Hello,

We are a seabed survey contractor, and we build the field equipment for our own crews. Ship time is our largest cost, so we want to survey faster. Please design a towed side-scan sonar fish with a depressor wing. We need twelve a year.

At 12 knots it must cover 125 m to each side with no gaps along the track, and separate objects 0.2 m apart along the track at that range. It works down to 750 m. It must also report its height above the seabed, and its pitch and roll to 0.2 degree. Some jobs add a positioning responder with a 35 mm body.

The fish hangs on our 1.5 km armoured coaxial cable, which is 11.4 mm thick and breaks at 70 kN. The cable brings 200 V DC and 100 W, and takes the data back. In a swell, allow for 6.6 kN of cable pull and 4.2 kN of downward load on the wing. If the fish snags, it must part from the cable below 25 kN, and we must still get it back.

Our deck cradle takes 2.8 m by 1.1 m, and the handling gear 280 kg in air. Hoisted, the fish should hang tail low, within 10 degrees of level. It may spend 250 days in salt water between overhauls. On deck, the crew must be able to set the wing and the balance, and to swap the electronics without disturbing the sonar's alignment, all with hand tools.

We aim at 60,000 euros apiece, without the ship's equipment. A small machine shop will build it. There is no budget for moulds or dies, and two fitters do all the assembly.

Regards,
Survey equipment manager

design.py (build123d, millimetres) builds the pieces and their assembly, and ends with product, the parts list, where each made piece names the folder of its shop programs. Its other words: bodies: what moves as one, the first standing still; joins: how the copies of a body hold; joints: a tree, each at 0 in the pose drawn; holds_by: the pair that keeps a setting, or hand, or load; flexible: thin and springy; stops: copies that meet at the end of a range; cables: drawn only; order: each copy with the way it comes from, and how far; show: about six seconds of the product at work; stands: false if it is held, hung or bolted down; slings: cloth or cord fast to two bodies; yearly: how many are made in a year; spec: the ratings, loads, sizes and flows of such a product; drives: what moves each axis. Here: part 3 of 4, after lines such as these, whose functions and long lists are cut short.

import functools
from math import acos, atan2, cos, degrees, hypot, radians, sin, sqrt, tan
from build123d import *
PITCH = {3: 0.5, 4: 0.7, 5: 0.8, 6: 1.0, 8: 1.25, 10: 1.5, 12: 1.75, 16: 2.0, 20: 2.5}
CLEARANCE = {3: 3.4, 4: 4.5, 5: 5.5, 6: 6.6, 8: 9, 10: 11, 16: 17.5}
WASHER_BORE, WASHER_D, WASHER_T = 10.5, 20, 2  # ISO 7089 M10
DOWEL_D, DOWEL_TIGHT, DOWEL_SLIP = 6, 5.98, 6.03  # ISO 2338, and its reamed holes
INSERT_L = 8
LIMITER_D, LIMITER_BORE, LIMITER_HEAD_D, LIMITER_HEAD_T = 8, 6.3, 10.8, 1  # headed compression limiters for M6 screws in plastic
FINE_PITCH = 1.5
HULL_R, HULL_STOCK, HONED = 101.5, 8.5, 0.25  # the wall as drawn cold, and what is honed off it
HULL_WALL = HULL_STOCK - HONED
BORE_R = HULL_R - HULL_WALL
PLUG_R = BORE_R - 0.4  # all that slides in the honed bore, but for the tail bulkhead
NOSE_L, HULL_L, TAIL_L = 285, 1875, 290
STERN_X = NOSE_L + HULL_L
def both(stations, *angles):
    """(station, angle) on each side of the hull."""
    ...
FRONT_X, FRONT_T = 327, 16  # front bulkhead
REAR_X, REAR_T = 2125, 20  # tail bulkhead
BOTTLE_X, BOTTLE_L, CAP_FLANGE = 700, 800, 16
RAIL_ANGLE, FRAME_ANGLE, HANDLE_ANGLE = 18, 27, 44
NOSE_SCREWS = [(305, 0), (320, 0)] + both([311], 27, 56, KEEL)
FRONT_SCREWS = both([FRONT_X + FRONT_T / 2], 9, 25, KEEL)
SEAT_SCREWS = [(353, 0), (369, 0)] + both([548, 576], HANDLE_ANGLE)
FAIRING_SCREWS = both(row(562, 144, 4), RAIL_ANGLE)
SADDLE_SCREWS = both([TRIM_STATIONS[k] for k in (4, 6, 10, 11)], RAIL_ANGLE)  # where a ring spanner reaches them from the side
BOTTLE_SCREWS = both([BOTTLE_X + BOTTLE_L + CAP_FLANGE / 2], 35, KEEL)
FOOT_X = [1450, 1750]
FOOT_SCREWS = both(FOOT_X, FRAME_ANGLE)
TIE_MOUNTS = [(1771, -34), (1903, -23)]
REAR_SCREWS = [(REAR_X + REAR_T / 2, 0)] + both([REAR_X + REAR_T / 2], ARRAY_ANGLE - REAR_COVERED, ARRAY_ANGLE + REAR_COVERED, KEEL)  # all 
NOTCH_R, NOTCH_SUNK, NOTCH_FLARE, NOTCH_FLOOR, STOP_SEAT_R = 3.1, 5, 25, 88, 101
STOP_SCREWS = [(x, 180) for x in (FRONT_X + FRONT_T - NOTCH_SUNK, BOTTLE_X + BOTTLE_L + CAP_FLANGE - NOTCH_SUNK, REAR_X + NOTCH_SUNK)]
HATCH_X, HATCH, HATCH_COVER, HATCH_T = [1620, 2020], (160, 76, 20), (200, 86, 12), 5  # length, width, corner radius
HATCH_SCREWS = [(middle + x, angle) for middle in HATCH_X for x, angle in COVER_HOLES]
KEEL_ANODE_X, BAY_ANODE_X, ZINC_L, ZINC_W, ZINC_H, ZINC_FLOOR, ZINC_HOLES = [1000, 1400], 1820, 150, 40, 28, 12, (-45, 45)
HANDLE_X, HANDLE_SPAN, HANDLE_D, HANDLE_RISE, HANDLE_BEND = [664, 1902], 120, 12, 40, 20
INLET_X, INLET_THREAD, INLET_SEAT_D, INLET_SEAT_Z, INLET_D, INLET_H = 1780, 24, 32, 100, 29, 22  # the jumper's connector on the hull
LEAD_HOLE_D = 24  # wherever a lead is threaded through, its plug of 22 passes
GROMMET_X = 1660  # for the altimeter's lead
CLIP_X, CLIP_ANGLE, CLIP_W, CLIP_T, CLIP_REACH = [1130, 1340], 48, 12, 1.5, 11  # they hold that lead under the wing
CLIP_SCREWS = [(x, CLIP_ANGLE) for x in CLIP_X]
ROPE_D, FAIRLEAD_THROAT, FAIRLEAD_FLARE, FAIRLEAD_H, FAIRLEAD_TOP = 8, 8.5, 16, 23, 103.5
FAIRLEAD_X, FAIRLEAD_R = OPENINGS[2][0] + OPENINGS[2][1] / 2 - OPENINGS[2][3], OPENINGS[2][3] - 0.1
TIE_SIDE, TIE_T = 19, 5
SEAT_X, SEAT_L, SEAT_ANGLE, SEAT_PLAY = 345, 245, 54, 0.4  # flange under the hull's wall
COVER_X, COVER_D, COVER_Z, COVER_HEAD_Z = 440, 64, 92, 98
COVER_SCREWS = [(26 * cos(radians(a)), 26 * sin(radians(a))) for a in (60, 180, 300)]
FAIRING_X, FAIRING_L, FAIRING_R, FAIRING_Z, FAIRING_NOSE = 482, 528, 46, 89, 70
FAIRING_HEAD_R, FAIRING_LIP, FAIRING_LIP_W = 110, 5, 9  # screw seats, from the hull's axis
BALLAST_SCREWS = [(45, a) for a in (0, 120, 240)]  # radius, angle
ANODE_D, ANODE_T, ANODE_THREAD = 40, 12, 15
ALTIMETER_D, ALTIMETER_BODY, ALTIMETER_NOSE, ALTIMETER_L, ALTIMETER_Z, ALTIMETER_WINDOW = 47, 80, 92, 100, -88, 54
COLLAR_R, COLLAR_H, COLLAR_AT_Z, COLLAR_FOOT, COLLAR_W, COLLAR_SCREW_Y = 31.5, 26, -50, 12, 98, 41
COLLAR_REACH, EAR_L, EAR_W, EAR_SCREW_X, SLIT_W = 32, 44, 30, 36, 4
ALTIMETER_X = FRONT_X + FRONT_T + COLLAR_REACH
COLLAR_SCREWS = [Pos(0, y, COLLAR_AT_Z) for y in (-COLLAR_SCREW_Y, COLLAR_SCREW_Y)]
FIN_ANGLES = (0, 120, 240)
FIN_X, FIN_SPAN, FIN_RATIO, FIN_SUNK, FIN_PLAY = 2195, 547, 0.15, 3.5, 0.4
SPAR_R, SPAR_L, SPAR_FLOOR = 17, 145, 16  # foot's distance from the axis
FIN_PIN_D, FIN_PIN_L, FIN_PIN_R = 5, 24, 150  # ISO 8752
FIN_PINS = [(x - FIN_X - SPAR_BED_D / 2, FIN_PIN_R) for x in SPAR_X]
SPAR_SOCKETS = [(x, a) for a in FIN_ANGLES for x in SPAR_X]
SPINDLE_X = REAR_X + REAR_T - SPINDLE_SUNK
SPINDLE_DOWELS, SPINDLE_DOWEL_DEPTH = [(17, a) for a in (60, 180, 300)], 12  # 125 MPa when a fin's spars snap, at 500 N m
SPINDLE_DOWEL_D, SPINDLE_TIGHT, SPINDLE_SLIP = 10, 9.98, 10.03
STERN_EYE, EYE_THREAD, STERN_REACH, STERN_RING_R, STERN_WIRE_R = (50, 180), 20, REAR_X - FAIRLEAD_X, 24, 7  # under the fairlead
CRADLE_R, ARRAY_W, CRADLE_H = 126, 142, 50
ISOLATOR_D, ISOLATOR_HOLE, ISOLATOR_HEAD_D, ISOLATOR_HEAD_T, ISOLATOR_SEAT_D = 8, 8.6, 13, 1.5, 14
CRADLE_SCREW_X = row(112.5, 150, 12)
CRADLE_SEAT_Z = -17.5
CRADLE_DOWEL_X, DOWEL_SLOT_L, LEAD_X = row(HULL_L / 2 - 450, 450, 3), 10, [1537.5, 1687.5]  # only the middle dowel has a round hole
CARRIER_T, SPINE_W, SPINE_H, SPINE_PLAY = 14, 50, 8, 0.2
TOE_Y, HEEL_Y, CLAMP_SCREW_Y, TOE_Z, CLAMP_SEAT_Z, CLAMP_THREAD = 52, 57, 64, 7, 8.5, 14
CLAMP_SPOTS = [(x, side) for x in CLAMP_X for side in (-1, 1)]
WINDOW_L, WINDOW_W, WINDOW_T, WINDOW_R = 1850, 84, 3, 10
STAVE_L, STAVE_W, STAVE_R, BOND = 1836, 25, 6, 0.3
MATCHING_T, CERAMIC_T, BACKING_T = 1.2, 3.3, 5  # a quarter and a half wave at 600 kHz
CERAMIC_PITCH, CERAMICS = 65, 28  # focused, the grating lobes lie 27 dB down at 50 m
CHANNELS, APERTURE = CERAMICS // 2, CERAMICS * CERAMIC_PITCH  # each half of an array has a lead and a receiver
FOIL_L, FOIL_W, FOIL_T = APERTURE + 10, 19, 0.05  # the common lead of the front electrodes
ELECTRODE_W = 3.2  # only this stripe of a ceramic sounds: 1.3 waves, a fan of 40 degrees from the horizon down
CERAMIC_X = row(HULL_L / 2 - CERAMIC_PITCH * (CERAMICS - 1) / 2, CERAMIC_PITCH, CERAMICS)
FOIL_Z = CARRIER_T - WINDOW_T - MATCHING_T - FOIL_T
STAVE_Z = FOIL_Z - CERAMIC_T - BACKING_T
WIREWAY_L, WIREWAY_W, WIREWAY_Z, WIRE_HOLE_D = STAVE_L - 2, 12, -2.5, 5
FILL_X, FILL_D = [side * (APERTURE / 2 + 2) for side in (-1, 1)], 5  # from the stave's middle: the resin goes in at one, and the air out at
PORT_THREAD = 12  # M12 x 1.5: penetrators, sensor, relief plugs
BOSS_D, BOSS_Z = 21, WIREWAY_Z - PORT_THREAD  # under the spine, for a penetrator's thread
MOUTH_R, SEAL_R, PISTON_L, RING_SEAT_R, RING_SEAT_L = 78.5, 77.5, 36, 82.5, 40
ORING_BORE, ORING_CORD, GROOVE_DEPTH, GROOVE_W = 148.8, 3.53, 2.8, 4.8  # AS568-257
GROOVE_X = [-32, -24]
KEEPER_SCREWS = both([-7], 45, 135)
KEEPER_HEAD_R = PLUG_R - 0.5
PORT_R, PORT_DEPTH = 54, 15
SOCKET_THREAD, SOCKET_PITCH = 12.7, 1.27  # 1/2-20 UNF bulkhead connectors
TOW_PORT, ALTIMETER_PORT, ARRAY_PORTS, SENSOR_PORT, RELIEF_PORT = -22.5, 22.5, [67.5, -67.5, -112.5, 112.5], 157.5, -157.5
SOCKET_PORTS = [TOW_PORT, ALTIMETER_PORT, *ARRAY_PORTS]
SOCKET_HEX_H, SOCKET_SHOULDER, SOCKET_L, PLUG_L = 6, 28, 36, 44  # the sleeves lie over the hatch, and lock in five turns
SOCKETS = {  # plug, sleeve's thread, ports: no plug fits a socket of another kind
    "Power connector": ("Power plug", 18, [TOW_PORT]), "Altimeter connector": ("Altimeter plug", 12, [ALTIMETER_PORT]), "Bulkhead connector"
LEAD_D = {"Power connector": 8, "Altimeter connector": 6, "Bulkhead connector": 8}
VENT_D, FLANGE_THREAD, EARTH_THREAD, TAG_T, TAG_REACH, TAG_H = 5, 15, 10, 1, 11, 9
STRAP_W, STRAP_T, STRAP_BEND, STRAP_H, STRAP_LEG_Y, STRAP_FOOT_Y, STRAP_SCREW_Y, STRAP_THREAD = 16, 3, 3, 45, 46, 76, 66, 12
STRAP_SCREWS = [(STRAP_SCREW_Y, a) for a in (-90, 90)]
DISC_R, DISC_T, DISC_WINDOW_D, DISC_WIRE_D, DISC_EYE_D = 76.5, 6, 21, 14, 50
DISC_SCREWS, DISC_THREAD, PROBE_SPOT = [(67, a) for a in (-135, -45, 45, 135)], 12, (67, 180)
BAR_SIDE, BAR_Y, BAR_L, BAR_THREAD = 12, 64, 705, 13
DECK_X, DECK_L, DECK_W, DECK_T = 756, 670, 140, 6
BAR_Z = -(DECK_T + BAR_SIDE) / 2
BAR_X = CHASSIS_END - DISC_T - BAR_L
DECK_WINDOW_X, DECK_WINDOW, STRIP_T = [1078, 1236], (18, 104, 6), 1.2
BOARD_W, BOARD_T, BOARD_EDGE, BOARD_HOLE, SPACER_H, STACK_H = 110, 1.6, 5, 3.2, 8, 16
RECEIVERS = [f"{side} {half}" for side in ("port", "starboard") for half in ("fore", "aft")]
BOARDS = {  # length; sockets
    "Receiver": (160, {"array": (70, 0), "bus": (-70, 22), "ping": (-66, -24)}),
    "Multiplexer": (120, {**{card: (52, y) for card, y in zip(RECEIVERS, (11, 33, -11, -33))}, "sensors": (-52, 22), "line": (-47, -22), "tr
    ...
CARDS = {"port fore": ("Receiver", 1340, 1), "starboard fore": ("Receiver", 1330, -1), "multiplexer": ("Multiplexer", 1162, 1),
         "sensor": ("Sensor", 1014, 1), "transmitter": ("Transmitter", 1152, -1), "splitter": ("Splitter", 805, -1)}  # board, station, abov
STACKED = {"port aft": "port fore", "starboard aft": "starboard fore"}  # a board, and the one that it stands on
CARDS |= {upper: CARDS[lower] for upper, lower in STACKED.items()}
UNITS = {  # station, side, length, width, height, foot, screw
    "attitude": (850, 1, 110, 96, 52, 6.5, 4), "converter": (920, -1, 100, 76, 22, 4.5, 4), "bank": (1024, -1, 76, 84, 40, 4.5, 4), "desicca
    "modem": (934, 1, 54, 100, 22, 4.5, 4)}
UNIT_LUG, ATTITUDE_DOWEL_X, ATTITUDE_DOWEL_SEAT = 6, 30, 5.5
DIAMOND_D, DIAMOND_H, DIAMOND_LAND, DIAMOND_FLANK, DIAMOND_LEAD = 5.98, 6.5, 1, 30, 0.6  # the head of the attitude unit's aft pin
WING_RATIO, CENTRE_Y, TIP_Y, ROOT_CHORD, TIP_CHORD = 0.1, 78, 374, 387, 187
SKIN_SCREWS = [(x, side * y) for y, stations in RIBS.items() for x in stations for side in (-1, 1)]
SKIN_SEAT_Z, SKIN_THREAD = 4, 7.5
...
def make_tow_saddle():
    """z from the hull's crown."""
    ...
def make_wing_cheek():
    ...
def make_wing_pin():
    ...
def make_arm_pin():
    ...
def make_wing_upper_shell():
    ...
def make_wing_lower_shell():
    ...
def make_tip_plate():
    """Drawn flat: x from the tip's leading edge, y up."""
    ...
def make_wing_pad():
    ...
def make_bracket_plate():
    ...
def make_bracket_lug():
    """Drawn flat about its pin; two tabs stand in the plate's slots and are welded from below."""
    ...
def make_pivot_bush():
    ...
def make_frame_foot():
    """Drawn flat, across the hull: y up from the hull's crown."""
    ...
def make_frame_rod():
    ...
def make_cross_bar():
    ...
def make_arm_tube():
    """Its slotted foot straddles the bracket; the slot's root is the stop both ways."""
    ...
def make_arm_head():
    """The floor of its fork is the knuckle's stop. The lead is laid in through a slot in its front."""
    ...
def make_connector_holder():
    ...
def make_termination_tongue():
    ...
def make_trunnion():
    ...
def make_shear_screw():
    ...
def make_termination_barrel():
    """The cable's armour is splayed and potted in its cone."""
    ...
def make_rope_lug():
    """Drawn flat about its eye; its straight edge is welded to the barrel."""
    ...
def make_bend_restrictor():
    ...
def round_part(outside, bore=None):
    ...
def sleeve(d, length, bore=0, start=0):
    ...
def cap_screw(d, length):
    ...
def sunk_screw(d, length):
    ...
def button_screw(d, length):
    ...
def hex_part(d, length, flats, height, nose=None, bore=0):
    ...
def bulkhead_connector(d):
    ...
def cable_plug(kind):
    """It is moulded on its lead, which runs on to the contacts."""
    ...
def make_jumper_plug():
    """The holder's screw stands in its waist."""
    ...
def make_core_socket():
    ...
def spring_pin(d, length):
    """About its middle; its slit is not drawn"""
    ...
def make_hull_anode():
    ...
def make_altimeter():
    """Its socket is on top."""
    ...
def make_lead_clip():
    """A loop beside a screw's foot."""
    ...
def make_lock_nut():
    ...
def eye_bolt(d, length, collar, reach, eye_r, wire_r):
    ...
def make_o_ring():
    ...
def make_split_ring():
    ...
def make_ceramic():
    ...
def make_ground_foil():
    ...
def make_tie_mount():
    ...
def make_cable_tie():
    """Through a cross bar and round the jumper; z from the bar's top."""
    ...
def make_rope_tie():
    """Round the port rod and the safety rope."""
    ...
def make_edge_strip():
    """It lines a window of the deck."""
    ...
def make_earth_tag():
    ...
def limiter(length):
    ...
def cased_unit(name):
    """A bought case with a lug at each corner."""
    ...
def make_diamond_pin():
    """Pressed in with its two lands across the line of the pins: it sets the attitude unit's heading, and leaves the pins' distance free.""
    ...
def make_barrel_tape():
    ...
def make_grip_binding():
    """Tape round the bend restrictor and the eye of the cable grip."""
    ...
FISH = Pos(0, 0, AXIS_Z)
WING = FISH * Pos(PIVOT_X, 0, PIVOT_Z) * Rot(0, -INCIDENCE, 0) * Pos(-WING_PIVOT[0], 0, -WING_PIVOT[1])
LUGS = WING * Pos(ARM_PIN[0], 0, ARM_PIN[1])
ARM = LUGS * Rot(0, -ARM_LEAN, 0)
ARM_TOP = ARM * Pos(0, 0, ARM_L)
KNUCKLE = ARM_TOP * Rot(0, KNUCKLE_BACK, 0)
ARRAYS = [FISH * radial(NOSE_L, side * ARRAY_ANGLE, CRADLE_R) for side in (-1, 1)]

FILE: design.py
CRADLES = [ARRAYS[0] * Pos(HULL_L, 0, 0) * Rot(0, 0, 180), ARRAYS[1]]
FINS = [FISH * radial(FIN_X, angle, 0) * Rot(90, 0, 0) for angle in FIN_ANGLES]
AFT_CAP = FISH * Pos(BOTTLE_X + BOTTLE_L, 0, 0)
FORE_CAP = FISH * Pos(BOTTLE_X, 0, 0) * Rot(0, 0, 180)
CAPS = [AFT_CAP, FORE_CAP]
DISCS = [FISH * Pos(BAR_X + BAR_L, 0, 0), FISH * Pos(BAR_X, 0, 0) * Rot(0, 0, 180)]
EARTH = AFT_CAP * Rot(-TOW_PORT, 0, 0) * axial(-PISTON_L, (0, 0), -1)
MOUNT_Y = RAIL_T / 2 + CHEEK_T
INSERT_R = PLUG_R - 0.1


def hull_places(pattern, r=HULL_R):
    return [FISH * at for at in around(pattern, r=r)]


AT = {  # the places of the fasteners and of the small parts that come in numbers
    "Handle": hull_places(both(HANDLE_X, HANDLE_ANGLE)),
    "Nose insert": hull_places(NOSE_SCREWS, INSERT_R),
    "Seat insert": hull_places(SEAT_SCREWS, INSERT_R),
    "Cover insert": [FISH * Pos(COVER_X + x, y, COVER_Z) for x, y in COVER_SCREWS],
    "Nose screw": hull_places(NOSE_SCREWS),
    "Seat screw": hull_places(SEAT_SCREWS),
    "Cover screw": [FISH * Pos(COVER_X + x, y, COVER_HEAD_Z) for x, y in COVER_SCREWS],
    "Fairing sleeve": hull_places(FAIRING_SCREWS, FAIRING_HEAD_R),
    "Front bulkhead screw": hull_places(FRONT_SCREWS),
    "Ballast screw": [FISH * axial(FRONT_X + FRONT_T, spot) for spot in BALLAST_SCREWS],
    "Collar sleeve": [FISH * at * axial(FRONT_X + FRONT_T + COLLAR_FOOT, (0, 0)) for at in COLLAR_SCREWS],
    "Hull anode": [*hull_places([(x, 180) for x in KEEL_ANODE_X]), FISH * Pos(BAY_ANODE_X, 0, -sqrt(BORE_R**2 - ZINC_W**2 / 4))],
    "Anode": [cradle * at for cradle in CRADLES for at in CRADLE_ANODES],
    "Wing anode": [WING * at for at in WING_ANODE_SEATS],
    "Stop screw": hull_places(STOP_SCREWS, STOP_SEAT_R),
    "Lead clip": hull_places(CLIP_SCREWS),
    "Clip screw": hull_places(CLIP_SCREWS, HULL_R + 2 * CLIP_T),
    "Tail bulkhead screw": hull_places(REAR_SCREWS),
    "Spindle dowel": [FISH * axial(SPINDLE_X + SPINDLE_DOWEL_DEPTH, spot, -1) for spot in SPINDLE_DOWELS],
    "Hatch screw": hull_places(HATCH_SCREWS, HULL_R + HATCH_T),
    "Fin spar": hull_places(SPAR_SOCKETS, SPAR_R),
    "Spar sleeve": hull_places(SPAR_SOCKETS, SPAR_R + SPAR_FLOOR),
    "Fin pin": [fin * Pos(*p) for fin in FINS for p in FIN_PINS],
    "Tie mount": hull_places(TIE_MOUNTS),
    "Tie mount screw": hull_places(TIE_MOUNTS, HULL_R + TIE_T),
    "Cradle dowel": [array * Pos(x, 0, BORE_R + 0.5 - CRADLE_R) for array in ARRAYS for x in CRADLE_DOWEL_X],
    "Cradle bush": [array * Pos(x, 0, CRADLE_SEAT_Z) for array in ARRAYS for x in CRADLE_SCREW_X],
    "Ceramic": [array * Pos(x, 0, STAVE_Z + BACKING_T) for array in ARRAYS for x in CERAMIC_X],
    "Penetrator": [array * Pos(x, 0, BOSS_Z) * Rot(180, 0, 0) for array in ARRAYS for x in LEAD_X],
    "Toe clamp": [array * Pos(x, side * CLAMP_SCREW_Y) * Rot(0, 0, 90 - 90 * side) for array in ARRAYS for x, side in CLAMP_SPOTS],
    "O-ring": [cap * axial(x + GROOVE_W / 2, (0, 0)) for cap in CAPS for x in GROOVE_X],
    "Keeper screw": [cap * at for cap in CAPS for at in around(KEEPER_SCREWS, r=KEEPER_HEAD_R)],
    "Bottle screw": hull_places(BOTTLE_SCREWS),
    "Relief plug": [cap * axial(CAP_FLANGE, (PORT_R, RELIEF_PORT)) for cap in CAPS],
    **{name: [AFT_CAP * axial(CAP_FLANGE + height, (PORT_R, angle)) * Rot(0, 0, 30) for angle in ports]
       for kind, (plug, _, ports) in SOCKETS.items() for name, height in ((kind, 0), (plug, SOCKET_SHOULDER))},
    "Handle screw": [FORE_CAP * axial(CAP_FLANGE + STRAP_T, spot) for spot in STRAP_SCREWS],
    "Wire bush": [DISCS[0] * axial(0, (PORT_R, angle), -1) for angle in SOCKET_PORTS],
    "Edge strip": [FISH * Pos(x, 0, 0) for x in DECK_WINDOW_X],
    "Disc screw": [DISCS[0] * axial(0, spot, -1) for spot in DISC_SCREWS],
    "Bar screw": [disc * Pos(0, y, BAR_Z) * axial(DISC_T, (0, 0)) for disc in DISCS for y in (-BAR_Y, BAR_Y)],
    "Deck screw": [FISH * at for at in DECK_SCREWS],
    "Spacer": [FISH * at for at in SPACER_AT],
    "Stack spacer": [FISH * at * Pos(0, 0, -STACK_H) for card in STACKED for at in CARD_FEET[card]],
    "Board screw": [FISH * at * Pos(0, 0, BOARD_T) for card in CARDS if card not in STACKED.values() for at in CARD_FEET[card]],
    "Attitude dowel": [FISH * ATTITUDE_DOWELS[0] * Pos(0, 0, -ATTITUDE_DOWEL_SEAT)],
    "Diamond pin": [FISH * ATTITUDE_DOWELS[1]],
    "Attitude screw": [FISH * at * Pos(0, 0, UNITS["attitude"][5]) for at in UNIT_FEET["attitude"]],
    "Unit screw": [FISH * at * Pos(0, 0, UNITS[name][5]) for name in ("converter", "bank", "desiccant", "modem") for at in UNIT_FEET[name]],
    "Saddle screw": hull_places(SADDLE_SCREWS, SADDLE_PAD_R),
    "Foot screw": hull_places(FOOT_SCREWS, FOOT_PAD_R),
    "Lock washer": [WING * across(x, side * MOUNT_Y, LOCK_Z) for side in (-1, 1) for x in LOCK_X],
    "Lock bolt": [WING * across(x, -MOUNT_Y - WASHER_T, LOCK_Z) for x in LOCK_X],
    "Lock nut": [WING * across(x, MOUNT_Y + WASHER_T, LOCK_Z) for x in LOCK_X],
    "Wing dowel": [WING * Pos(x, y, -7.5) for x, y in WING_DOWELS],
    "Skin screw": [WING * Pos(x, y, SKIN_SEAT_Z) for x, y in SKIN_SCREWS],
    "Tip screw": [WING * at * Pos(0, 0, TIP_T) for at in TIP_SCREWS],
    "Bracket bolt": [WING * Pos(x, y, PLATE_Z + PLATE_T) for x, y in WING_BOLTS],
    "Bolt sleeve": [WING * Pos(x, y) for x, y in WING_BOLTS],
    "Pivot bush": [LUGS * across(0, side * (LUG_GAP / 2 + PLATE_T), 0) for side in (-1, 1)],
    "Trunnion bush": [ARM_TOP * across(0, side * KNUCKLE_GAP / 2, 0) for side in (-1, 1)],
    "Trunnion": [KNUCKLE * across(0, side * TRUNNION_Y, 0) for side in (-1, 1)],
    "Trunnion pin": [KNUCKLE * at for at in CROSS_PINS],
    "Shear screw": [ARM_TOP * across(0, side * (STEM_R - 0.05), SHEAR_Z) for side in (-1, 1)],
    "Rope lug": [KNUCKLE * at for at in ROPE_LUGS],
}
AT |= {f"{name} screw": [at * Pos(0, 0, LIMITER_HEAD_T) for at in AT[f"{name} sleeve"]] for name in ("Fairing", "Collar", "Spar")}
AT["Anode screw"], AT["Wing anode screw"] = ([at * Pos(0, 0, ANODE_T) for at in AT[name]] for name in ("Anode", "Wing anode"))
AT["Hull anode screw"] = [at * Pos(x, 0, ZINC_FLOOR) for at in AT["Hull anode"] for x in ZINC_HOLES]
AT["Altimeter plug"].append(FISH * Pos(ALTIMETER_X, 0, ALTIMETER_Z + ALTIMETER_NOSE))
AT["Cradle screw"] = [at * Pos(0, 0, ISOLATOR_HEAD_T) for at in AT["Cradle bush"]]
AT["Clamp screw"] = [at * Pos(0, 0, CLAMP_SEAT_Z) for at in AT["Toe clamp"]]

if __name__ == "__main__":
    handle, spar, toe_clamp, bush, shear_screw = make_handle(), make_fin_spar(), make_toe_clamp(), make_pivot_bush(), make_shear_screw()
    fin_port, fin_starboard, cradle, carrier = make_fin_port_half(), make_fin_starboard_half(), make_array_cradle(), make_array_carrier()
    backing, matching, window, ceramic = make_backing(), make_matching_layer(), make_acoustic_window(), make_ceramic()
    ring, disc, bar, receiver, o_ring = make_centring_ring(), make_chassis_disc(), make_chassis_bar(), make_receiver_board(), make_o_ring()
    wing_cheek, tip_plate, lug, foot, rod, cross_bar = make_wing_cheek(), make_tip_plate(), make_bracket_lug(), make_frame_foot(), make_frame_rod(), make_cross_bar()
    insert_m5, insert_m4, tie_mount, anode = sleeve(6, INSERT_L, 5, -INSERT_L), sleeve(5, INSERT_L, 4, -INSERT_L), make_tie_mount(), sleeve(ANODE_D, ANODE_T, CLEARANCE[6])
    dowel_12, dowel_16, dowel_20, washer, lock_nut = sleeve(DOWEL_D, 12), sleeve(DOWEL_D, 16), sleeve(DOWEL_D, 20), sleeve(WASHER_D, WASHER_T, WASHER_BORE), make_lock_nut()
    penetrator, relief_plug = hex_part(PORT_THREAD, 12, 17, 6, (13, 22)), hex_part(PORT_THREAD, 12, 19, 8)
    spacer, saddle_screw, lead_clip, trunnion = hex_part(3, 5.5, 5.5, SPACER_H, bore=3), hex_part(8, 16, 13, 5.3), make_lead_clip(), make_trunnion()
    array_connector, array_plug = bulkhead_connector(SOCKETS["Bulkhead connector"][1]), cable_plug("Bulkhead connector")
    hatch_cover, hull_anode, foil, fin_pin = make_hatch_cover(), make_hull_anode(), make_ground_foil(), spring_pin(FIN_PIN_D, FIN_PIN_L)
    altimeter_plug, stack_spacer, rope_tie = cable_plug("Altimeter connector"), hex_part(3, 5.5, 5.5, STACK_H, bore=3), make_rope_tie()
    bed, potting, wing_pad = make_cradle_bed(), make_array_potting(), make_wing_pad()
    bolt_sleeve, trunnion_bush = sleeve(BOLT_SLEEVE_D, PLATE_Z - PAD_T - 0.5, LOCK_HOLE), sleeve(TRUNNION_BUSH_D, TRUNNION_BUSH_L, TRUNNION_D)
    cradle_bush = round_part([(-5, ISOLATOR_D / 2), (0, ISOLATOR_D / 2), (0, ISOLATOR_HEAD_D / 2), (ISOLATOR_HEAD_T, ISOLATOR_HEAD_D / 2)], [(z, 3.1) for z in (-5, ISOLATOR_HEAD_T)])
    rope_lug, tip_screw, cable_tie, trunnion_pin = make_rope_lug(), button_screw(3, 10), make_cable_tie(), spring_pin(CROSS_PIN_D, CROSS_PIN_L)

    fairing_sleeve, collar_sleeve, spindle_dowel, strap, edge_strip = limiter(FAIRING_HEAD_R - HULL_R), limiter(COLLAR_FOOT), sleeve(SPINDLE_DOWEL_D, 20), make_extraction_handle(), make_edge_strip()
    wire_bush = round_part([(-DISC_T, DISC_WIRE_D / 2 + 0.2), (0, DISC_WIRE_D / 2 + 0.2), (0, 9), (1.5, 9)], [(-DISC_T, 5.5), (1.5, 5.5)])
    grommet = round_part([(-HULL_WALL - 3, LEAD_HOLE_D / 2 + 1), (-HULL_WALL - 1, LEAD_HOLE_D / 2 + 1), (-HULL_WALL - 1, LEAD_HOLE_D / 2), (0, LEAD_HOLE_D / 2), (0, LEAD_HOLE_D / 2 + 2), (1.5, LEAD_HOLE_D / 2 + 2)],
                         [(-HULL_WALL - 3, 3.2), (1.5, 3.2)])
    assembly = Compound(children=[
        FISH * Pos(NOSE_L, 0, 0) * make_hull_tube(),  # Hull tube-1
        *[at * handle for at in AT["Handle"]],  # Handle
        FISH * Pos(FAIRLEAD_X, 0, FAIRLEAD_TOP) * make_fairlead(),  # Fairlead-1
        *[at * cap_screw(6, 12) for at in AT["Stop screw"]],  # Stop screw
        *[at * lead_clip for at in AT["Lead clip"]],  # Lead clip
        *[at * cap_screw(4, 10) for at in AT["Clip screw"]],  # Clip screw
        FISH * Pos(INLET_X, 0, INLET_SEAT_Z) * round_part([(-14, INLET_THREAD / 2), (0, INLET_THREAD / 2), (0, INLET_D / 2), (INLET_H - 2, INLET_D / 2), (INLET_H, INLET_D / 2 - 2)], [(-14, 0), (INLET_H - 3, 0), (INLET_H - 3, 3), (INLET_H, 3)]),  # Hull connector-1
        FISH * radial(GROMMET_X, 0) * grommet,  # Grommet-1
        *[FISH * Pos(x, 0, 0) * hatch_cover for x in HATCH_X],  # Hatch cover
        *[at * sunk_screw(5, 12) for at in AT["Hatch screw"]],  # Hatch screw
        *[at * hull_anode for at in AT["Hull anode"]],  # Hull anode
        *[at * cap_screw(6, 20) for at in AT["Hull anode screw"]],  # Hull anode screw
        *[at * tie_mount for at in AT["Tie mount"]],  # Tie mount
        *[at * sunk_screw(4, 12) for at in AT["Tie mount screw"]],  # Tie mount screw
        FISH * make_nose(),  # Nose-1
        *[at * insert_m5 for at in AT["Nose insert"]],  # Nose insert
        *[at * sunk_screw(5, 16) for at in AT["Nose screw"]],  # Nose screw
        FISH * Pos(SEAT_X, 0, 0) * make_responder_seat(),  # Responder seat-1
        *[at * insert_m5 for at in AT["Seat insert"]],  # Seat insert
        *[at * sunk_screw(5, 16) for at in AT["Seat screw"]],  # Seat screw
        FISH * Pos(COVER_X, 0, COVER_Z) * make_responder_cover(),  # Responder cover-1
        *[at * insert_m4 for at in AT["Cover insert"]],  # Cover insert
        *[at * sunk_screw(4, 12) for at in AT["Cover screw"]],  # Cover screw
        FISH * Pos(FAIRING_X, 0, FAIRING_Z) * make_top_fairing(),  # Top fairing-1
        *[at * fairing_sleeve for at in AT["Fairing sleeve"]],  # Fairing sleeve
        *[at * cap_screw(6, 16) for at in AT["Fairing screw"]],  # Fairing screw
        FISH * Pos(FRONT_X, 0, 0) * make_front_bulkhead(),  # Front bulkhead-1
        *[at * sunk_screw(5, 20) for at in AT["Front bulkhead screw"]],  # Front bulkhead screw
        FISH * Pos(FRONT_X, 0, 0) * make_ballast(),  # Ballast-1
        *[at * cap_screw(10, 30) for at in AT["Ballast screw"]],  # Ballast screw
        FISH * Pos(ALTIMETER_X, 0, COLLAR_AT_Z) * make_altimeter_collar(),  # Altimeter collar-1
        FISH * across(ALTIMETER_X + EAR_SCREW_X, -EAR_W / 2, COLLAR_AT_Z) * cap_screw(5, 30),  # Pinch screw-1
        FISH * Pos(ALTIMETER_X, 0, ALTIMETER_Z) * make_altimeter(),  # Altimeter-1
        *[at * collar_sleeve for at in AT["Collar sleeve"]],  # Collar sleeve
        *[at * cap_screw(6, 25) for at in AT["Collar screw"]],  # Collar screw
        *[at * anode for at in AT["Anode"]],  # Anode
        *[at * cap_screw(6, 25) for at in AT["Anode screw"]],  # Anode screw
        FISH * Pos(REAR_X, 0, 0) * make_tail_bulkhead(),  # Tail bulkhead-1
        *[at * sunk_screw(8, 25) for at in AT["Tail bulkhead screw"]],  # Tail bulkhead screw
        FISH * Pos(SPINDLE_X, 0, 0) * make_tail_spindle(),  # Tail spindle-1
        *[at * spindle_dowel for at in AT["Spindle dowel"]],  # Spindle dowel
        FISH * axial(REAR_X, (0, 0), -1) * cap_screw(16, 30),  # Spindle screw-1
        FISH * axial(REAR_X, STERN_EYE, -1) * Rot(0, 0, 90) * eye_bolt(EYE_THREAD, 30, 40, STERN_REACH, STERN_RING_R, STERN_WIRE_R),  # Stern eye-1
        FISH * Pos(STERN_X, 0, 0) * make_tail_cone(),  # Tail cone-1
        *[at * fin_port for at in FINS],  # Fin port half
        *[at * fin_starboard for at in FINS],  # Fin starboard half
        *[at * spar for at in AT["Fin spar"]],  # Fin spar
        *[at * limiter(SPAR_FLOOR) for at in AT["Spar sleeve"]],  # Spar sleeve
        *[at * cap_screw(6, 25) for at in AT["Spar screw"]],  # Spar screw
        *[at * fin_pin for at in AT["Fin pin"]],  # Fin pin
        *[at * bed for at in ARRAYS],  # Cradle bed
        *[at * cradle for at in CRADLES],  # Array cradle
        *[at * cradle_bush for at in AT["Cradle bush"]],  # Cradle bush
        *[at * dowel_20 for at in AT["Cradle dowel"]],  # Cradle dowel
        *[at * cap_screw(6, 16) for at in AT["Cradle screw"]],  # Cradle screw
        *[at * carrier for at in ARRAYS],  # Array carrier
        *[at * Pos(HULL_L / 2, 0, STAVE_Z) * backing for at in ARRAYS],  # Backing
        *[at * Pos(HULL_L / 2, 0, 0) * potting for at in ARRAYS],  # Array potting
        *[at * ceramic for at in AT["Ceramic"]],  # Ceramic
        *[at * Pos(HULL_L / 2, 0, FOIL_Z) * foil for at in ARRAYS],  # Ground foil
        *[at * Pos(HULL_L / 2, 0, FOIL_Z + FOIL_T) * matching for at in ARRAYS],  # Matching layer
        *[at * Pos(HULL_L / 2, 0, CARRIER_T - WINDOW_T) * window for at in ARRAYS],  # Acoustic window
        *[at * penetrator for at in AT["Penetrator"]],  # Penetrator
        *[at * toe_clamp for at in AT["Toe clamp"]],  # Toe clamp
        *[at * cap_screw(5, 20) for at in AT["Clamp screw"]],  # Clamp screw
        FISH * Pos(BOTTLE_X, 0, 0) * make_bottle(),  # Bottle-1
        AFT_CAP * make_connector_cap(),  # Connector cap-1
        FORE_CAP * make_front_cap(),  # Front cap-1
        *[at * o_ring for at in AT["O-ring"]],  # O-ring
        *[at * ring for at in CAPS],  # Centring ring
        *[at * sunk_screw(5, 25) for at in AT["Keeper screw"]],  # Keeper screw
        *[at * sunk_screw(8, 30) for at in AT["Bottle screw"]],  # Bottle screw
        *[at * relief_plug for at in AT["Relief plug"]],  # Relief plug
        AT["Power connector"][0] * bulkhead_connector(SOCKETS["Power connector"][1]),  # Power connector-1
        AT["Altimeter connector"][0] * bulkhead_connector(SOCKETS["Altimeter connector"][1]),  # Altimeter connector-1
        *[at * array_connector for at in AT["Bulkhead connector"]],  # Bulkhead connector
        AT["Power plug"][0] * cable_plug("Power connector"),  # Power plug-1
        *[at * altimeter_plug for at in AT["Altimeter plug"]],  # Altimeter plug
        *[at * array_plug for at in AT["Cable plug"]],  # Cable plug
        AFT_CAP * axial(-PISTON_L, (PORT_R, SENSOR_PORT), -1) * hex_part(PORT_THREAD, 12, 17, 14, (16, 34)),  # Pressure sensor-1
        FORE_CAP * axial(CAP_FLANGE, (0, 0)) * strap,  # Extraction handle-1
        AFT_CAP * axial(CAP_FLANGE, (0, 0)) * eye_bolt(8, 13, 20, 18, 14, 4),  # Cap eye-1
        *[at * cap_screw(6, 12) for at in AT["Handle screw"]],  # Handle screw
        EARTH * make_earth_tag(),  # Earth tag-1
        EARTH * Pos(0, 0, TAG_T) * cap_screw(5, 8),  # Earth screw-1
        *[at * disc for at in DISCS],  # Chassis disc
        *[at * wire_bush for at in AT["Wire bush"]],  # Wire bush
        *[at * cap_screw(5, 16) for at in AT["Disc screw"]],  # Disc screw
        *[FISH * at * bar for at in (Pos(BAR_X + BAR_L, 0, 0) * Rot(0, 0, 180), Pos(BAR_X, 0, 0))],  # Chassis bar
        *[at * sunk_screw(5, 16) for at in AT["Bar screw"]],  # Bar screw
        DISCS[1] * axial(0, PROBE_SPOT, -1) * hex_part(5, 5, 8, 4, (7, 14)),  # Leak probe-1
        FISH * Pos(DECK_X, 0, 0) * make_deck(),  # Deck-1
        *[at * edge_strip for at in AT["Edge strip"]],  # Edge strip
        *[at * cap_screw(4, 16) for at in AT["Deck screw"]],  # Deck screw
        *[at * spacer for at in AT["Spacer"]],  # Spacer
        *[at * stack_spacer for at in AT["Stack spacer"]],  # Stack spacer
        *[FISH * CARD_AT[card] * receiver for card in RECEIVERS],  # Receiver board
        FISH * CARD_AT["multiplexer"] * make_multiplexer_board(),  # Multiplexer board-1
        FISH * CARD_AT["sensor"] * make_sensor_board(),  # Sensor board-1
        FISH * CARD_AT["transmitter"] * make_transmitter_board(),  # Transmitter board-1
        FISH * CARD_AT["splitter"] * make_splitter_board(),  # Splitter board-1
        *[at * cap_screw(3, 6) for at in AT["Board screw"]],  # Board screw
        FISH * UNIT_AT["attitude"] * cased_unit("attitude"),  # Attitude unit-1
        *[at * dowel_12 for at in AT["Attitude dowel"]],  # Attitude dowel
        *[at * make_diamond_pin() for at in AT["Diamond pin"]],  # Diamond pin
        *[at * cap_screw(4, 12) for at in AT["Attitude screw"]],  # Attitude screw
        FISH * UNIT_AT["converter"] * cased_unit("converter"),  # Converter-1
        FISH * UNIT_AT["bank"] * cased_unit("bank"),  # Capacitor bank-1
        FISH * UNIT_AT["desiccant"] * cased_unit("desiccant"),  # Desiccant-1
        FISH * UNIT_AT["modem"] * cased_unit("modem"),  # Modem-1
        *[at * cap_screw(4, 10) for at in AT["Unit screw"]],  # Unit screw
        FISH * Pos(SADDLE_X, 0, HULL_R) * make_tow_saddle(),  # Tow saddle-1
        *[at * saddle_screw for at in AT["Saddle screw"]],  # Saddle screw
        *[FISH * Pos(x, 0, HULL_R) * Plane.YZ.location * foot for x in FOOT_X],  # Frame foot
        *[FISH * Pos(ROD_X, y, ROD_Z) * rod for y in (-ROD_Y, ROD_Y)],  # Frame rod
        *[FISH * Pos(x, 0, ROD_Z + ROD_D / 2) * cross_bar for x in CROSS_X],  # Cross bar
        *[FISH * Pos(x, JUMPER_Y, ROD_Z + ROD_D / 2 + CROSS_T) * cable_tie for x in CROSS_X],  # Cable tie
        *[FISH * Pos(x, 0, 0) * rope_tie for x in ROPE_TIE_X],  # Rope tie
        *[at * cap_screw(6, 16) for at in AT["Foot screw"]],  # Foot screw
        *[WING * Pos(0, y, 0) * wing_cheek for y in (-BOLT_Y, BOLT_Y)],  # Wing cheek
        WING * across(WING_PIVOT[0], -MOUNT_Y, WING_PIVOT[1]) * make_wing_pin(),  # Wing pin-1
        WING * across(WING_PIVOT[0], MOUNT_Y + 0.2, WING_PIVOT[1]) * washer,  # Wing pin washer-1
        WING * across(WING_PIVOT[0], MOUNT_Y + 0.2 + WASHER_T, WING_PIVOT[1]) * lock_nut,  # Wing pin nut-1
        *[at * washer for at in AT["Lock washer"]],  # Lock washer
        *[at * cap_screw(10, 110) for at in AT["Lock bolt"]],  # Lock bolt
        *[at * lock_nut for at in AT["Lock nut"]],  # Lock nut
        WING * make_wing_upper_shell(),  # Wing upper shell-1
        WING * make_wing_lower_shell(),  # Wing lower shell-1
        *[WING * Pos(PLATE_X, 0, z - PAD_T) * wing_pad for z in (0, PLATE_Z)],  # Wing pad
        *[at * bolt_sleeve for at in AT["Bolt sleeve"]],  # Bolt sleeve
        *[at * anode for at in AT["Wing anode"]],  # Wing anode
        *[at * cap_screw(6, 20) for at in AT["Wing anode screw"]],  # Wing anode screw
        *[at * dowel_16 for at in AT["Wing dowel"]],  # Wing dowel
        *[at * cap_screw(4, 10) for at in AT["Skin screw"]],  # Skin screw
        WING * Pos(TIE_SCREW_X, 0, TIE_SCREW_Z) * sunk_screw(8, 25),  # Wing tie screw-1
        *[WING * Pos(ROOT_CHORD - TIP_CHORD, y, 0) * Rot(90, 0, 0) * tip_plate for y in (-TIP_Y, TIP_Y + TIP_T)],  # Tip plate
        *[at * tip_screw for at in AT["Tip screw"]],  # Tip screw
        WING * Pos(PLATE_X, 0, PLATE_Z) * make_bracket_plate(),  # Bracket plate-1
        *[LUGS * Pos(0, y, 0) * Rot(90, 0, 0) * lug for y in (-LUG_GAP / 2, LUG_GAP / 2 + PLATE_T)],  # Bracket lug
        *[at * bush for at in AT["Pivot bush"]],  # Pivot bush
        *[at * cap_screw(10, 30) for at in AT["Bracket bolt"]],  # Bracket bolt
        ARM * make_arm_tube(),  # Arm tube-1
        ARM_TOP * make_arm_head(),  # Arm head-1
        ARM * across(0, ARM_R, 0) * make_arm_pin(),  # Arm pin-1
        ARM * across(0, -ARM_R - 0.2, 0) * washer,  # Arm pin washer-1
        ARM * across(0, -ARM_R - 0.2 - WASHER_T, 0) * lock_nut,  # Arm pin nut-1
        ARM * across(0, ARM_R + SPLIT_RING_Z, SPLIT_RING_WIRE / 2 - SPLIT_RING_R) * make_split_ring(),  # Split ring-1
        ARM * Pos(0, 0, KEEPER_Z) * make_connector_holder(),  # Connector holder-1
        ARM * make_jumper_plug(),  # Jumper plug-1
        ARM * make_core_socket(),  # Core socket-1
        ARM_TOP * TAIL_SCREW * Pos(0, 0, INLINE_TAIL_D / 2 + 5 - STEM_R + 0.05) * sleeve(4, 5, start=-5),  # Socket screw-1
        ARM * across(0, -WAIST_D / 2 - 12, KEEPER_Z) * sleeve(5, 12, start=-12),  # Holder screw-1
        ARM_TOP * sleeve(2 * (ARM_R + BAND_T), ARM_TAPE_H, 2 * ARM_R, ARM_TAPE_Z),  # Arm tape-1
        ARM_TOP * sleeve(2 * (ARM_R + BAND_T), EDGE_TAPE_H, 2 * ARM_R, ARM_TAPE_Z - EDGE_TAPE_H),  # Edge tape-1
        *[at * trunnion_bush for at in AT["Trunnion bush"]],  # Trunnion bush
        *[at * trunnion for at in AT["Trunnion"]],  # Trunnion
        *[at * trunnion_pin for at in AT["Trunnion pin"]],  # Trunnion pin
        KNUCKLE * make_termination_tongue(),  # Termination tongue-1
        *[at * shear_screw for at in AT["Shear screw"]],  # Shear screw
        KNUCKLE * make_termination_barrel(),  # Termination barrel-1
        KNUCKLE * BARREL_LOCK * Pos(0, 0, CHAMBER_R - 0.2 + 6 - BARREL_R) * sleeve(5, 6, start=-6),  # Barrel screw-1
        KNUCKLE * round_part(BARREL_CONE, BROOM),  # Potting cone-1
        KNUCKLE * round_part([(CORE_END, CORE_D / 2), (CONE_Z, CORE_D / 2), *BROOM, (TOW_CABLE_TOP, TOW_CABLE_D / 2)]),  # Tow cable-1
        KNUCKLE * round_part([(SPLICE_Z, SPLICE_D / 2), (CONE_Z, SPLICE_D / 2)], [(SPLICE_Z, 0), (CORE_END, 0), (CORE_END, CORE_D / 2), (CONE_Z, CORE_D / 2)]),  # Core splice-1
        KNUCKLE * make_bend_restrictor(),  # Bend restrictor-1
        KNUCKLE * sleeve(GRIP_D, TOW_CABLE_TOP - GRIP_Z, GRIP_BORE, GRIP_Z),  # Cable grip-1
        *[at * rope_lug for at in AT["Rope lug"]],  # Rope lug
        KNUCKLE * round_part(WRAP_OUTSIDE, WRAP_BORE),  # Knuckle wrap-1
        KNUCKLE * make_barrel_tape(),  # Barrel tape-1
        KNUCKLE * make_grip_binding(),  # Grip binding-1
        KNUCKLE * Pos(0, LEG_Y, BINDING_Z + BINDING_H) * sleeve(FERRULE_D, FERRULE_L, LEG_D),  # Grip ferrule-1
    ])


# ================================================================ the product
def spot(place, x=0, y=0, z=0):
    return [round(v, 3) for v in (place * Pos(x, y, z)).position]


def way(place, x=0, y=0, z=1):
    return [round(v, 5) for v in ((place * Pos(x, y, z)).position - place.position).normalized()]


def named(name, numbers=None):
    return [f"{name}-{k + 1}" for k in (range(len(AT[name])) if numbers is None else numbers)]


def put(copies, toward=None, travel=40):
    step = {"put": [copies] if isinstance(copies, str) else copies}
    return step | {"from": list(toward), "travel": travel} if toward else step


def fitted(name, numbers=None, travel=40):
    """Steps that bring copies in along their own axes, those of one direction together."""
    steps = {}
    for k in range(len(AT[name])) if numbers is None else numbers:
        steps.setdefault(tuple(way(AT[name][k])), []).append(f"{name}-{k + 1}")
    return [put(copies, toward, travel) for toward, copies in steps.items()]


def wound(copy, how="wound"):
    return {"put": [copy], "in_place": how}


def made(name, material, finish, **more):
    return {name: {"folder": name.lower().replace(" ", "_"), "material": material, "finish": finish, **more}}


def thread(male, d, pitch, start, end):
    return {"male": male, "d": d, "pitch": pitch, "from": [0, 0, start], "to": [0, 0, end]}


def bought(name, finish, material, grams, *threads):
    return {"bought": name, "finish": finish, "material": material, "grams": grams} | ({"threads": list(threads)} if threads else {})


def run(body, place, points, bend):
    """A cable's way along straight lines with round bends, as points with directions."""
    points, through = [(place * Pos(*p)).position for p in points], []
    heading = [(b - a).normalized() for a, b in zip(points, points[1:])]
    through.append((points[0], heading[0]))
    for last, corner, following, before, after in zip(points, points[1:], points[2:], heading, heading[1:]):
        lead = max(bend * tan(radians(before.get_angle(after)) / 2), min(bend, (corner - last).length / 4, (following - corner).length / 4))
        through += [(corner - before * lead, before), (corner + after * lead, after)]
    through.append((points[-1], heading[-1]))
    kept = [item for k, item in enumerate(through) if k == 0 or (item[0] - through[k - 1][0]).length > 0.5]
    return [[body, [round(v, 2) for v in p], [round(v, 4) for v in d]] for p, d in kept]


def cable(d, finish, *runs):
    return {"d": d, "finish": finish, "through": sum(runs, [])}


def lead(d, *points, finish="black rubber"):
    return cable(d, finish, run("fish", FISH, points, 3.3 * d))


def socket(card, name, height):
    """Up from a board's socket to a height over the deck's middle."""
    x, y, z = spot(CARD_AT[card], *BOARDS[CARDS[card][0]][1][name], BOARD_T)
    return [(x, y, z), (x, y, height * CARDS[card][2])]


def side_socket(card, name):
    """The mouth of a socket at a receiver's end."""
    length, sockets = BOARDS[CARDS[card][0]]
    x, y = sockets[name]
    return [spot(CARD_AT[card], length / 2 if x > 0 else -length / 2, y, BOARD_T + 3)]


def port(angle, x, r=PORT_R):
    return (x, r * sin(radians(angle)), r * cos(radians(angle)))


STEEL, ALLOY, BRONZE, ACETAL = "stainless steel 316", "aluminium 6061-T6", "phosphor bronze", "acetal (POM)"
BRIGHT, HULL_GREY, BLACK, YELLOW = "stainless steel", "#3a404b plastic", "#141518 plastic", "#f6e468 paint"
X, Y, Z, MINUS_X, MINUS_Y, MINUS_Z = (1, 0, 0), (0, 1, 0), (0, 0, 1), (-1, 0, 0), (0, -1, 0), (0, 0, -1)
CONTACTS_X = BOTTLE_X + BOTTLE_L + CAP_FLANGE + SOCKET_L
CLIP_LINE = spot(radial(0, CLIP_ANGLE), 0, -CLIP_REACH, 3.2 + CLIP_T)[1:]
WIRES_X = BOTTLE_X + BOTTLE_L + CAP_FLANGE - 12
FASTENERS = {  # A4-70; those without a lock nut, and the shear screws, are set with threadlocker, which is not listed as a join
    "ISO10642 M4x12": ["Tie mount screw", "Cover screw"], "ISO10642 M5x12": ["Hatch screw"], "ISO10642 M5x16": ["Nose screw", "Seat screw", "Bar screw"], "ISO10642 M5x20": ["Front bulkhead screw"],
    "ISO10642 M5x25": ["Keeper screw"], "ISO10642 M8x30": ["Bottle screw"], "ISO4017 M8x16": ["Saddle screw"], "ISO10642 M8x25": ["Tail bulkhead screw", "Wing tie screw"],
    "ISO4762 M3x6": ["Board screw"], "ISO4762 M4x10": ["Skin screw", "Unit screw", "Clip screw"], "ISO4762 M4x12": ["Attitude screw"], "ISO4762 M4x16": ["Deck screw"],
    "ISO4762 M5x8": ["Earth screw"], "ISO4762 M5x16": ["Disc screw"], "ISO4762 M5x20": ["Clamp screw"], "ISO4762 M6x12": ["Handle screw", "Stop screw"], "ISO4762 M6x16": ["Fairing screw", "Cradle screw", "Foot screw"],
    "ISO4762 M6x25": ["Anode screw", "Spar screw", "Collar screw"], "ISO4762 M5x30": ["Pinch screw"], "ISO4762 M10x30": ["Ballast screw", "Bracket bolt"], "ISO7380 M3x10": ["Tip screw"],
    "ISO4762 M10x110": ["Lock bolt"], "ISO4762 M6x20": ["Wing anode screw", "Hull anode screw"], "ISO4762 M16x30": ["Spindle screw"], "ISO7040 M10": ["Wing pin nut", "Lock nut", "Arm pin nut"],
    "ISO4026 M4x5": ["Socket screw"], "ISO4026 M5x6": ["Barrel screw"], "ISO4026 M5x12": ["Holder screw"], "ISO7089 M10": ["Wing pin washer", "Lock washer", "Arm pin washer"],
    "ISO2338 6x12": ["Attitude dowel"], "ISO2338 6x16": ["Wing dowel"], "ISO2338 10x20": ["Spindle dowel"],
}


def array_steps(k):
    out, side, anodes = way(ARRAYS[k]), k + 1, (2 * k, 2 * k + 1)
    part = lambda name: range(k * len(AT[name]) // 2, (k + 1) * len(AT[name]) // 2)
    return [*fitted("Cradle dowel", part("Cradle dowel")), wound(f"Cradle bed-{side}", "poured"), put(f"Array cradle-{side}", out, 80), *fitted("Cradle bush", part("Cradle bush")),
            *fitted("Cradle screw", part("Cradle screw")), *fitted("Anode", anodes), *fitted("Anode screw", anodes),
            {"group": f"stave {side}", "steps": [put(f"Backing-{side}"), *fitted("Ceramic", part("Ceramic")), put(f"Ground foil-{side}", out), put(f"Matching layer-{side}", out)]},  # wired and tested on the bench
            {"group": f"array {side}", "steps": [put(f"Array carrier-{side}"), put(f"@stave {side}", out), *fitted("Penetrator", part("Penetrator")),
                                                 wound(f"Array potting-{side}", "poured"), wound(f"Acoustic window-{side}", "poured")]},
            put(f"@array {side}", out, 80), *fitted("Toe clamp", part("Toe clamp")), *fitted("Clamp screw", part("Clamp screw"))]


def fin_steps(k):
    spars = (2 * k, 2 * k + 1)
    return [*fitted("Fin spar", spars, 90), *fitted("Spar sleeve", spars, SPAR_L + 20), *fitted("Spar screw", spars, SPAR_L + 20),
            {"group": f"fin {k + 1}", "steps": [put(f"Fin starboard half-{k + 1}"), put(f"Fin port half-{k + 1}", way(FINS[k]))]}, put(f"@fin {k + 1}", way(FINS[k], 0, 1, 0), SPAR_L), *fitted("Fin pin", spars)]


def plugged(copy, angle):
    """A plug comes in by the keel hatch."""
    _, y, z = port(angle, 0)
    return {"put": [copy], "path": [[PLUG_L + 6, 0, 0], [0, round(-y, 2), round(-z, 2)], [0, 0, -1.5 * HULL_R]]}


def by_hatch(copy, x, lift):
    """To the floor of the aft bay."""
    return {"put": [copy], "path": [[0, 0, lift], [HATCH_X[0] - x, 0, 0], [0, 0, -HULL_R]]}


def connector_pair(kind, poles):
    plug, d, _ = SOCKETS[kind]
    return {kind: bought(f"keyed underwater bulkhead connector 1/2-20 UNF with face seal, {poles}", BRIGHT, STEEL, 60,
                         thread(True, SOCKET_THREAD, SOCKET_PITCH, 0, -12), thread(True, d, FINE_PITCH, SOCKET_SHOULDER, SOCKET_L)),
            plug: bought(f"keyed underwater cable plug with M{d} locking sleeve, {poles}", "black rubber", "rubber CR", 25, thread(False, d, FINE_PITCH, 0, SOCKET_L - SOCKET_SHOULDER))}


def array_lead(k, j):
    """From a penetrator through the aft bay to its plug."""
    _, y, z = port(ARRAY_PORTS[2 * k + j], 0)
    start = (ARRAYS[k] * Pos(LEAD_X[j], 0, BOSS_Z - 22)).position - FISH.position
    share = (0.65, 0.3)[j]
    return lead(LEAD_D["Bulkhead connector"], tuple(start), (start.X, share * start.Y, share * start.Z), (1770, share * start.Y, share * start.Z), (1630, y, z), (CONTACTS_X, y, z))


def stave_wire(k, half, lane, x, top, finish):
    """From a penetrator along the wire way, in one of its 32 lanes, and up to a solder joint."""
    start, y, low = LEAD_X[half], 1.2 * (lane % 8 - 3.5), WIREWAY_Z + 0.55
    toward, z = 1 if x > start else -1, low + 0.9 * (lane // 8)
    along = [(start, y, low), (start + 6 * toward, y, low), (start + 18 * toward, y, z), (x - 20 * toward, y, z), (x - 8 * toward, 0, z), (x, 0, z)]
    return cable(0.8, finish, run("fish", ARRAYS[k], [*(along if abs(x - start) > PORT_THREAD else [(x, 0, WIREWAY_Z)]), (x, 0, top)], 2.6))

def array_wires(k):
    """One to each ceramic's back electrode, and a return from each end of the foil."""
    return [*[stave_wire(k, n // CHANNELS, n + 1, x, STAVE_Z + BACKING_T, "red plastic") for n, x in enumerate(CERAMIC_X)],
            *[stave_wire(k, half, half * (CERAMICS + 1), HULL_L / 2 + x, FOIL_Z, "black plastic") for half, x in enumerate(FILL_X)]]


def receiver_lead(k, j):
    angle, (mouth,) = ARRAY_PORTS[2 * k + j], side_socket(RECEIVERS[2 * k + j], "array")
    turn_x = BAR_X + BAR_L - 21
    return lead(5, port(angle, WIRES_X), port(angle, turn_x), (turn_x, *mouth[1:]), mouth)


def through_deck(start, window, y, end, d=3):
    """From one height to another, through a window of the deck or over it."""
    return lead(d, *start, (DECK_WINDOW_X[window], y, start[-1][2]), (DECK_WINDOW_X[window], y, end[-1][2]), *end[::-1])


def terminal(name, x, y, height):
    """Up from the lid of a bought unit."""
    x, y, z = spot(UNIT_AT[name], x, y, UNITS[name][4])
    return [(x, y, z), (x, y, height * UNITS[name][1])]


def link(start, end, d=3, finish="black rubber"):
    return lead(d, *start, *end[::-1], finish=finish)


product = {
    "name": "Multibeam side-scan sonar towfish",
    "yearly": 12,
    "pieces": {
        **made("Hull tube", STEEL, BRIGHT), **made("Handle", STEEL, BRIGHT), **made("Fairlead", STEEL, BRIGHT), **made("Hatch cover", "PA12", HULL_GREY),
        **made("Nose", "PA12", HULL_GREY), **made("Responder seat", "PA12", HULL_GREY), **made("Responder cover", "PA12", HULL_GREY), **made("Top fairing", ACETAL, HULL_GREY),
        **made("Front bulkhead", STEEL, BRIGHT), **made("Ballast", STEEL, "black paint"), **made("Altimeter collar", ACETAL, BLACK),
        **made("Tail bulkhead", STEEL, BRIGHT), **made("Tail spindle", STEEL, BRIGHT), **made("Tail cone", "PA12", HULL_GREY),
        **made("Fin port half", "ASA", BLACK), **made("Fin starboard half", "ASA", BLACK), **made("Fin spar", "phenolic laminate", "#6b4a2b plastic"),
        **made("Array cradle", ALLOY, "#59616e anodised aluminium"), **made("Array carrier", ALLOY, "#3d424c anodised aluminium"), **made("Toe clamp", STEEL, BRIGHT),
        **made("Backing", "rubber NBR", "black rubber"), **made("Matching layer", "acrylic", "white plastic"),
        **made("Bottle", STEEL, BRIGHT), **made("Connector cap", STEEL, BRIGHT), **made("Front cap", STEEL, BRIGHT), **made("Centring ring", ACETAL, "white plastic"),
        **made("Extraction handle", STEEL, BRIGHT), **made("Chassis disc", ALLOY, "aluminium"), **made("Chassis bar", ALLOY, "aluminium"), **made("Deck", ALLOY, "aluminium"),
        **{name: piece for board in BOARDS for name, piece in made(f"{board} board", "FR4", "green").items()},
        **made("Tow saddle", STEEL, BRIGHT), **made("Wing cheek", STEEL, BRIGHT), **made("Wing pin", STEEL, BRIGHT),
        **made("Frame foot", STEEL, BRIGHT), **made("Frame rod", STEEL, BRIGHT), **made("Cross bar", STEEL, BRIGHT),
        **made("Wing upper shell", ALLOY, YELLOW), **made("Wing lower shell", ALLOY, YELLOW), **made("Tip plate", ACETAL, "#33302a plastic"), **made("Wing pad", "phenolic laminate", BLACK),
        **made("Bracket plate", STEEL, BRIGHT), **made("Bracket lug", STEEL, BRIGHT), **made("Pivot bush", BRONZE, "bronze"),
        **made("Arm tube", STEEL, BRIGHT, threads=[{"male": False, "d": SHEAR_THREAD, "pitch": SHEAR_PITCH, "from": [0, side * STEM_R, ARM_L + SHEAR_Z], "to": [0, side * ARM_R, ARM_L + SHEAR_Z]} for side in (-1, 1)]),
        **made("Arm head", STEEL, BRIGHT), **made("Arm pin", STEEL, BRIGHT), **made("Connector holder", ACETAL, BLACK), **made("Trunnion", STEEL, BRIGHT),
        **made("Shear screw", BRONZE, "bronze", threads=[thread(True, SHEAR_THREAD, SHEAR_PITCH, 0, SHEAR_BODY)]),
        **made("Termination tongue", STEEL, BRIGHT, threads=[thread(True, 2 * COUPLING_R, FINE_PITCH, COUPLING_Z, COUPLING_TOP)]),
        **made("Termination barrel", STEEL, BRIGHT, threads=[thread(False, 2 * COUPLING_R, FINE_PITCH, BARREL_Z, BARREL_THREAD[1][0])]),
        **made("Rope lug", STEEL, BRIGHT), **made("Bend restrictor", "TPU", "#f59a0c plastic"),
        **{name: {"bought": size, "material": STEEL, "finish": BRIGHT} for size, names in FASTENERS.items() for name in names},
        "Nose insert": {"bought": "INSERT M5x8"}, "Seat insert": {"bought": "INSERT M5x8"}, "Cover insert": {"bought": "INSERT M4x8"},
        "O-ring": {"bought": f"ORING {ORING_BORE}x{ORING_CORD}", "material": "rubber NBR"},
        "Fairing sleeve": bought("headed, knurled compression limiter M6, 8 x 8.5", BRIGHT, STEEL, 1.3), "Collar sleeve": bought("headed, knurled compression limiter M6, 8 x 12", BRIGHT, STEEL, 1.8),
        "Spar sleeve": bought("headed, knurled compression limiter M6, 8 x 16", BRIGHT, STEEL, 2.8),
        **dict.fromkeys(("Cable tie", "Rope tie"), bought("cable tie 3.6 x 100", BLACK, "PA6", 0.4) | {"flexible": True}),
        "Split ring": bought("split ring 20 x 1.5, A4", BRIGHT, STEEL, 1), "Grip ferrule": bought("swaged ferrule for 6 mm wire rope", "zinc steel", STEEL, 12),
        "Tie mount": bought("cable tie mount 19 x 19, screw-on", "white plastic", "PA6", 2),
        "Hull connector": bought("keyed right-angle underwater connector M24 x 1.5, coaxial with earth, 300 V 5 A", BRIGHT, STEEL, 110, thread(True, INLET_THREAD, FINE_PITCH, 0, -14)),
        "Grommet": bought("split rubber cable grommet for a 24 mm hole", "black rubber", "rubber EPDM", 6),
        "Wire bush": bought("rubber cable bush for a 14 mm hole", "black rubber", "rubber EPDM", 0.6), "Edge strip": bought("rubber grommet strip for 6 mm plate", "black rubber", "rubber EPDM", 4),
        "Earth tag": bought("angled ring terminal M5, 1.5 mm2", "nickel", "brass C260", 1),
        **dict.fromkeys(("Anode", "Wing anode"), bought("zinc disc anode 40 x 12", "zinc", "zinc", 105)), "Hull anode": bought("zinc bar anode 150 x 40 x 28, bolt-on", "zinc", "zinc", 1040),
        "Cradle dowel": bought("glass-epoxy dowel 6 x 20", "#b9b48a plastic", "FR4", 1), "Cradle bush": bought("flanged insulating bush M6, 8 x 5", BLACK, "PPS-GF40", 0.4),
        "Bolt sleeve": bought("insulating bolt sleeve M10, 12 x 10.5", BLACK, ACETAL, 0.5), "Lead clip": bought("cable clip for 6 mm, screw-on", BLACK, "PA6", 1),
        "Trunnion bush": bought("wrapped bronze bush 18 x 20 x 8, PTFE-lined", "bronze", BRONZE, 4), "Trunnion pin": bought("spring pin ISO 8752 4 x 40, A4", BRIGHT, STEEL, 2.5),
        "Fin pin": bought("spring pin ISO 8752 5 x 24, A4", BRIGHT, STEEL, 2.3),
        "Cradle bed": bought("epoxy chocking resin", "#4a4f58 plastic", "epoxy", 650),
        "Array potting": bought("two-part polyurethane potting resin", "black rubber", "polyurethane", 100),
        "Acoustic window": bought("two-part acoustic polyurethane casting resin", "black rubber", "polyurethane", 500),
        "Stern eye": bought("swivelling eye bolt M20, duplex stainless, 20 kN in any direction, breaks at 80", BRIGHT, STEEL, 450, thread(True, EYE_THREAD, PITCH[EYE_THREAD], 0, -30)),
        "Cap eye": bought("eye bolt DIN 580 M8, A4", BRIGHT, STEEL, 60, thread(True, 8, PITCH[8], 0, -13)),
        "Altimeter": bought("acoustic altimeter 200 kHz, 12 V 1 W, RS-232, 47 mm body, with a keyed socket of 4 poles", BLACK, ACETAL, 300,
                            thread(True, SOCKETS["Altimeter connector"][1], FINE_PITCH, ALTIMETER_NOSE, ALTIMETER_L)),
        "Ceramic": bought(f"piezo-composite element 600 kHz, {CERAMIC_PITCH} x {STAVE_W} x {CERAMIC_T}, back electrode {ELECTRODE_W} wide, front silvered all over", "silver", "ceramic", 26),
        "Ground foil": bought(f"copper foil tape {FOIL_W} x {FOIL_T}", "copper", "copper", 16),
        "Penetrator": bought("potted cable penetrator M12 x 1.5 with face seal, 16 cores, anodised, 100 bar", "#3d424c anodised aluminium", ALLOY, 12, thread(True, PORT_THREAD, FINE_PITCH, 0, -12)),
        "Relief plug": bought("pressure relief and vacuum plug M12 x 1.5 with face seal", BRIGHT, STEEL, 30, thread(True, PORT_THREAD, FINE_PITCH, 0, -12)),
        **connector_pair("Power connector", "coaxial with earth, 300 V 5 A"), **connector_pair("Altimeter connector", "4 poles, 12 V 1 A"),
        **connector_pair("Bulkhead connector", "16 poles, 300 V 5 A, each of the four with a key code of its own"),
        "Pressure sensor": bought("pressure and temperature sensor 100 bar, 5 V, M12 x 1.5 with face seal", BRIGHT, STEEL, 50, thread(True, PORT_THREAD, FINE_PITCH, 0, -12)),
        "Leak probe": bought("leak probe M5, 5 V", "white plastic", "PA6", 2, thread(True, 5, PITCH[5], 0, -5)),
        "Spacer": bought("hexagon spacer M3 x 8, male and female", "nickel", "brass C360", 2, thread(True, 3, PITCH[3], 0, -5.5), thread(False, 3, PITCH[3], SPACER_H, 1)),
        "Stack spacer": bought("hexagon spacer M3 x 16, male and female", "nickel", "brass C360", 3.5, thread(True, 3, PITCH[3], 0, -5.5), thread(False, 3, PITCH[3], STACK_H, 1)),
        "Attitude unit": bought("attitude and heading unit, 0.1 degree, 12 V 10 W, RS-232", "#27509b paint", ALLOY, 900),
        "Diamond pin": bought(f"diamond locating pin, shank {DOWEL_D} m6 x {ATTITUDE_DOWEL_SEAT}, head {DIAMOND_D} x {DIAMOND_H} with lands of {DIAMOND_LAND}, stainless", BRIGHT, STEEL, 2),
        "Converter": bought("isolated DC converter 200 V to 48 V and 12 V, 150 W", "aluminium", ALLOY, 320),
        "Capacitor bank": bought("capacitor bank 20 mF 63 V with bleeder", BLACK, "PBT-GF30", 330),
        "Modem": bought("VDSL2 modem, Ethernet over coaxial cable, 20 Mbit/s over 1.5 km, 12 V 5 W", "aluminium", ALLOY, 160),
        "Desiccant": bought("silica gel desiccant can 60 g", "aluminium", ALLOY, 80),
        "Jumper plug": bought("wet-mate push-on plug moulded on the jumper, three ring contacts (core, screen, earth), 300 V 5 A, 100 bar", "black rubber", "rubber CR", 50),
        "Core socket": bought("wet-mate push-on socket with a pigtail, three ring contacts (core, screen, earth), 300 V 5 A, 100 bar", "#2c7a1c plastic", ACETAL, 45),
        "Core splice": bought("polyurethane cable splice kit, cast 18 x 66", "black rubber", "polyurethane", 18),
        "Tow cable": bought("armoured coaxial tow cable 11.4 mm, 70 kN", "zinc steel", "galvanised steel DX51D", 300),
        "Potting cone": bought("socketing resin", "#b58a3a plastic", "epoxy", 10),
        "Cable grip": bought("helical cable grip for 11.4 mm, taped", "black rubber", "rubber CR", 180),
        "Knuckle wrap": bought("adhesive rubber tape, yellow", "#e6d53c rubber", "rubber CR", 35),
        "Arm tape": bought("adhesive rubber tape, black", "black rubber", "rubber CR", 5),
        "Edge tape": bought("adhesive rubber tape, yellow", "#e6d53c rubber", "rubber CR", 2),
        "Barrel tape": bought("adhesive rubber tape, black", "black rubber", "rubber CR", 6),
        "Grip binding": bought("adhesive rubber tape, black", "black rubber", "rubber CR", 50),
    },
    "bodies": {
        "fish": ["Hull tube-1"],
        "wing": ["Wing upper shell-1", "Wing lower shell-1", "Wing cheek-1", "Wing cheek-2", "Wing pin-1", "Wing pin washer-1", "Wing pin nut-1", "Wing tie screw-1", "Tip plate-1", "Tip plate-2",
                 "Bracket plate-1", "Bracket lug-1", "Bracket lug-2", *named("Wing dowel"), *named("Skin screw"), *named("Tip screw"), *named("Bracket bolt"), *named("Pivot bush"),
                 *named("Lock bolt"), *named("Lock washer"), *named("Lock nut"), "Wing pad-1", "Wing pad-2", *named("Bolt sleeve"), *named("Wing anode"), *named("Wing anode screw")],
        "arm": ["Arm tube-1", "Arm head-1", "Arm pin-1", "Arm pin washer-1", "Arm pin nut-1", "Split ring-1", "Connector holder-1", "Jumper plug-1", "Core socket-1", "Holder screw-1", "Arm tape-1",
                "Edge tape-1", "Socket screw-1", *named("Trunnion bush"), *named("Shear screw")],
        "termination": ["Termination tongue-1", "Termination barrel-1", "Potting cone-1", "Tow cable-1", "Bend restrictor-1", "Cable grip-1", "Knuckle wrap-1", "Barrel tape-1", "Grip binding-1",
                        "Grip ferrule-1", "Core splice-1", "Barrel screw-1", *named("Trunnion"), *named("Trunnion pin"), *named("Rope lug")],
    },
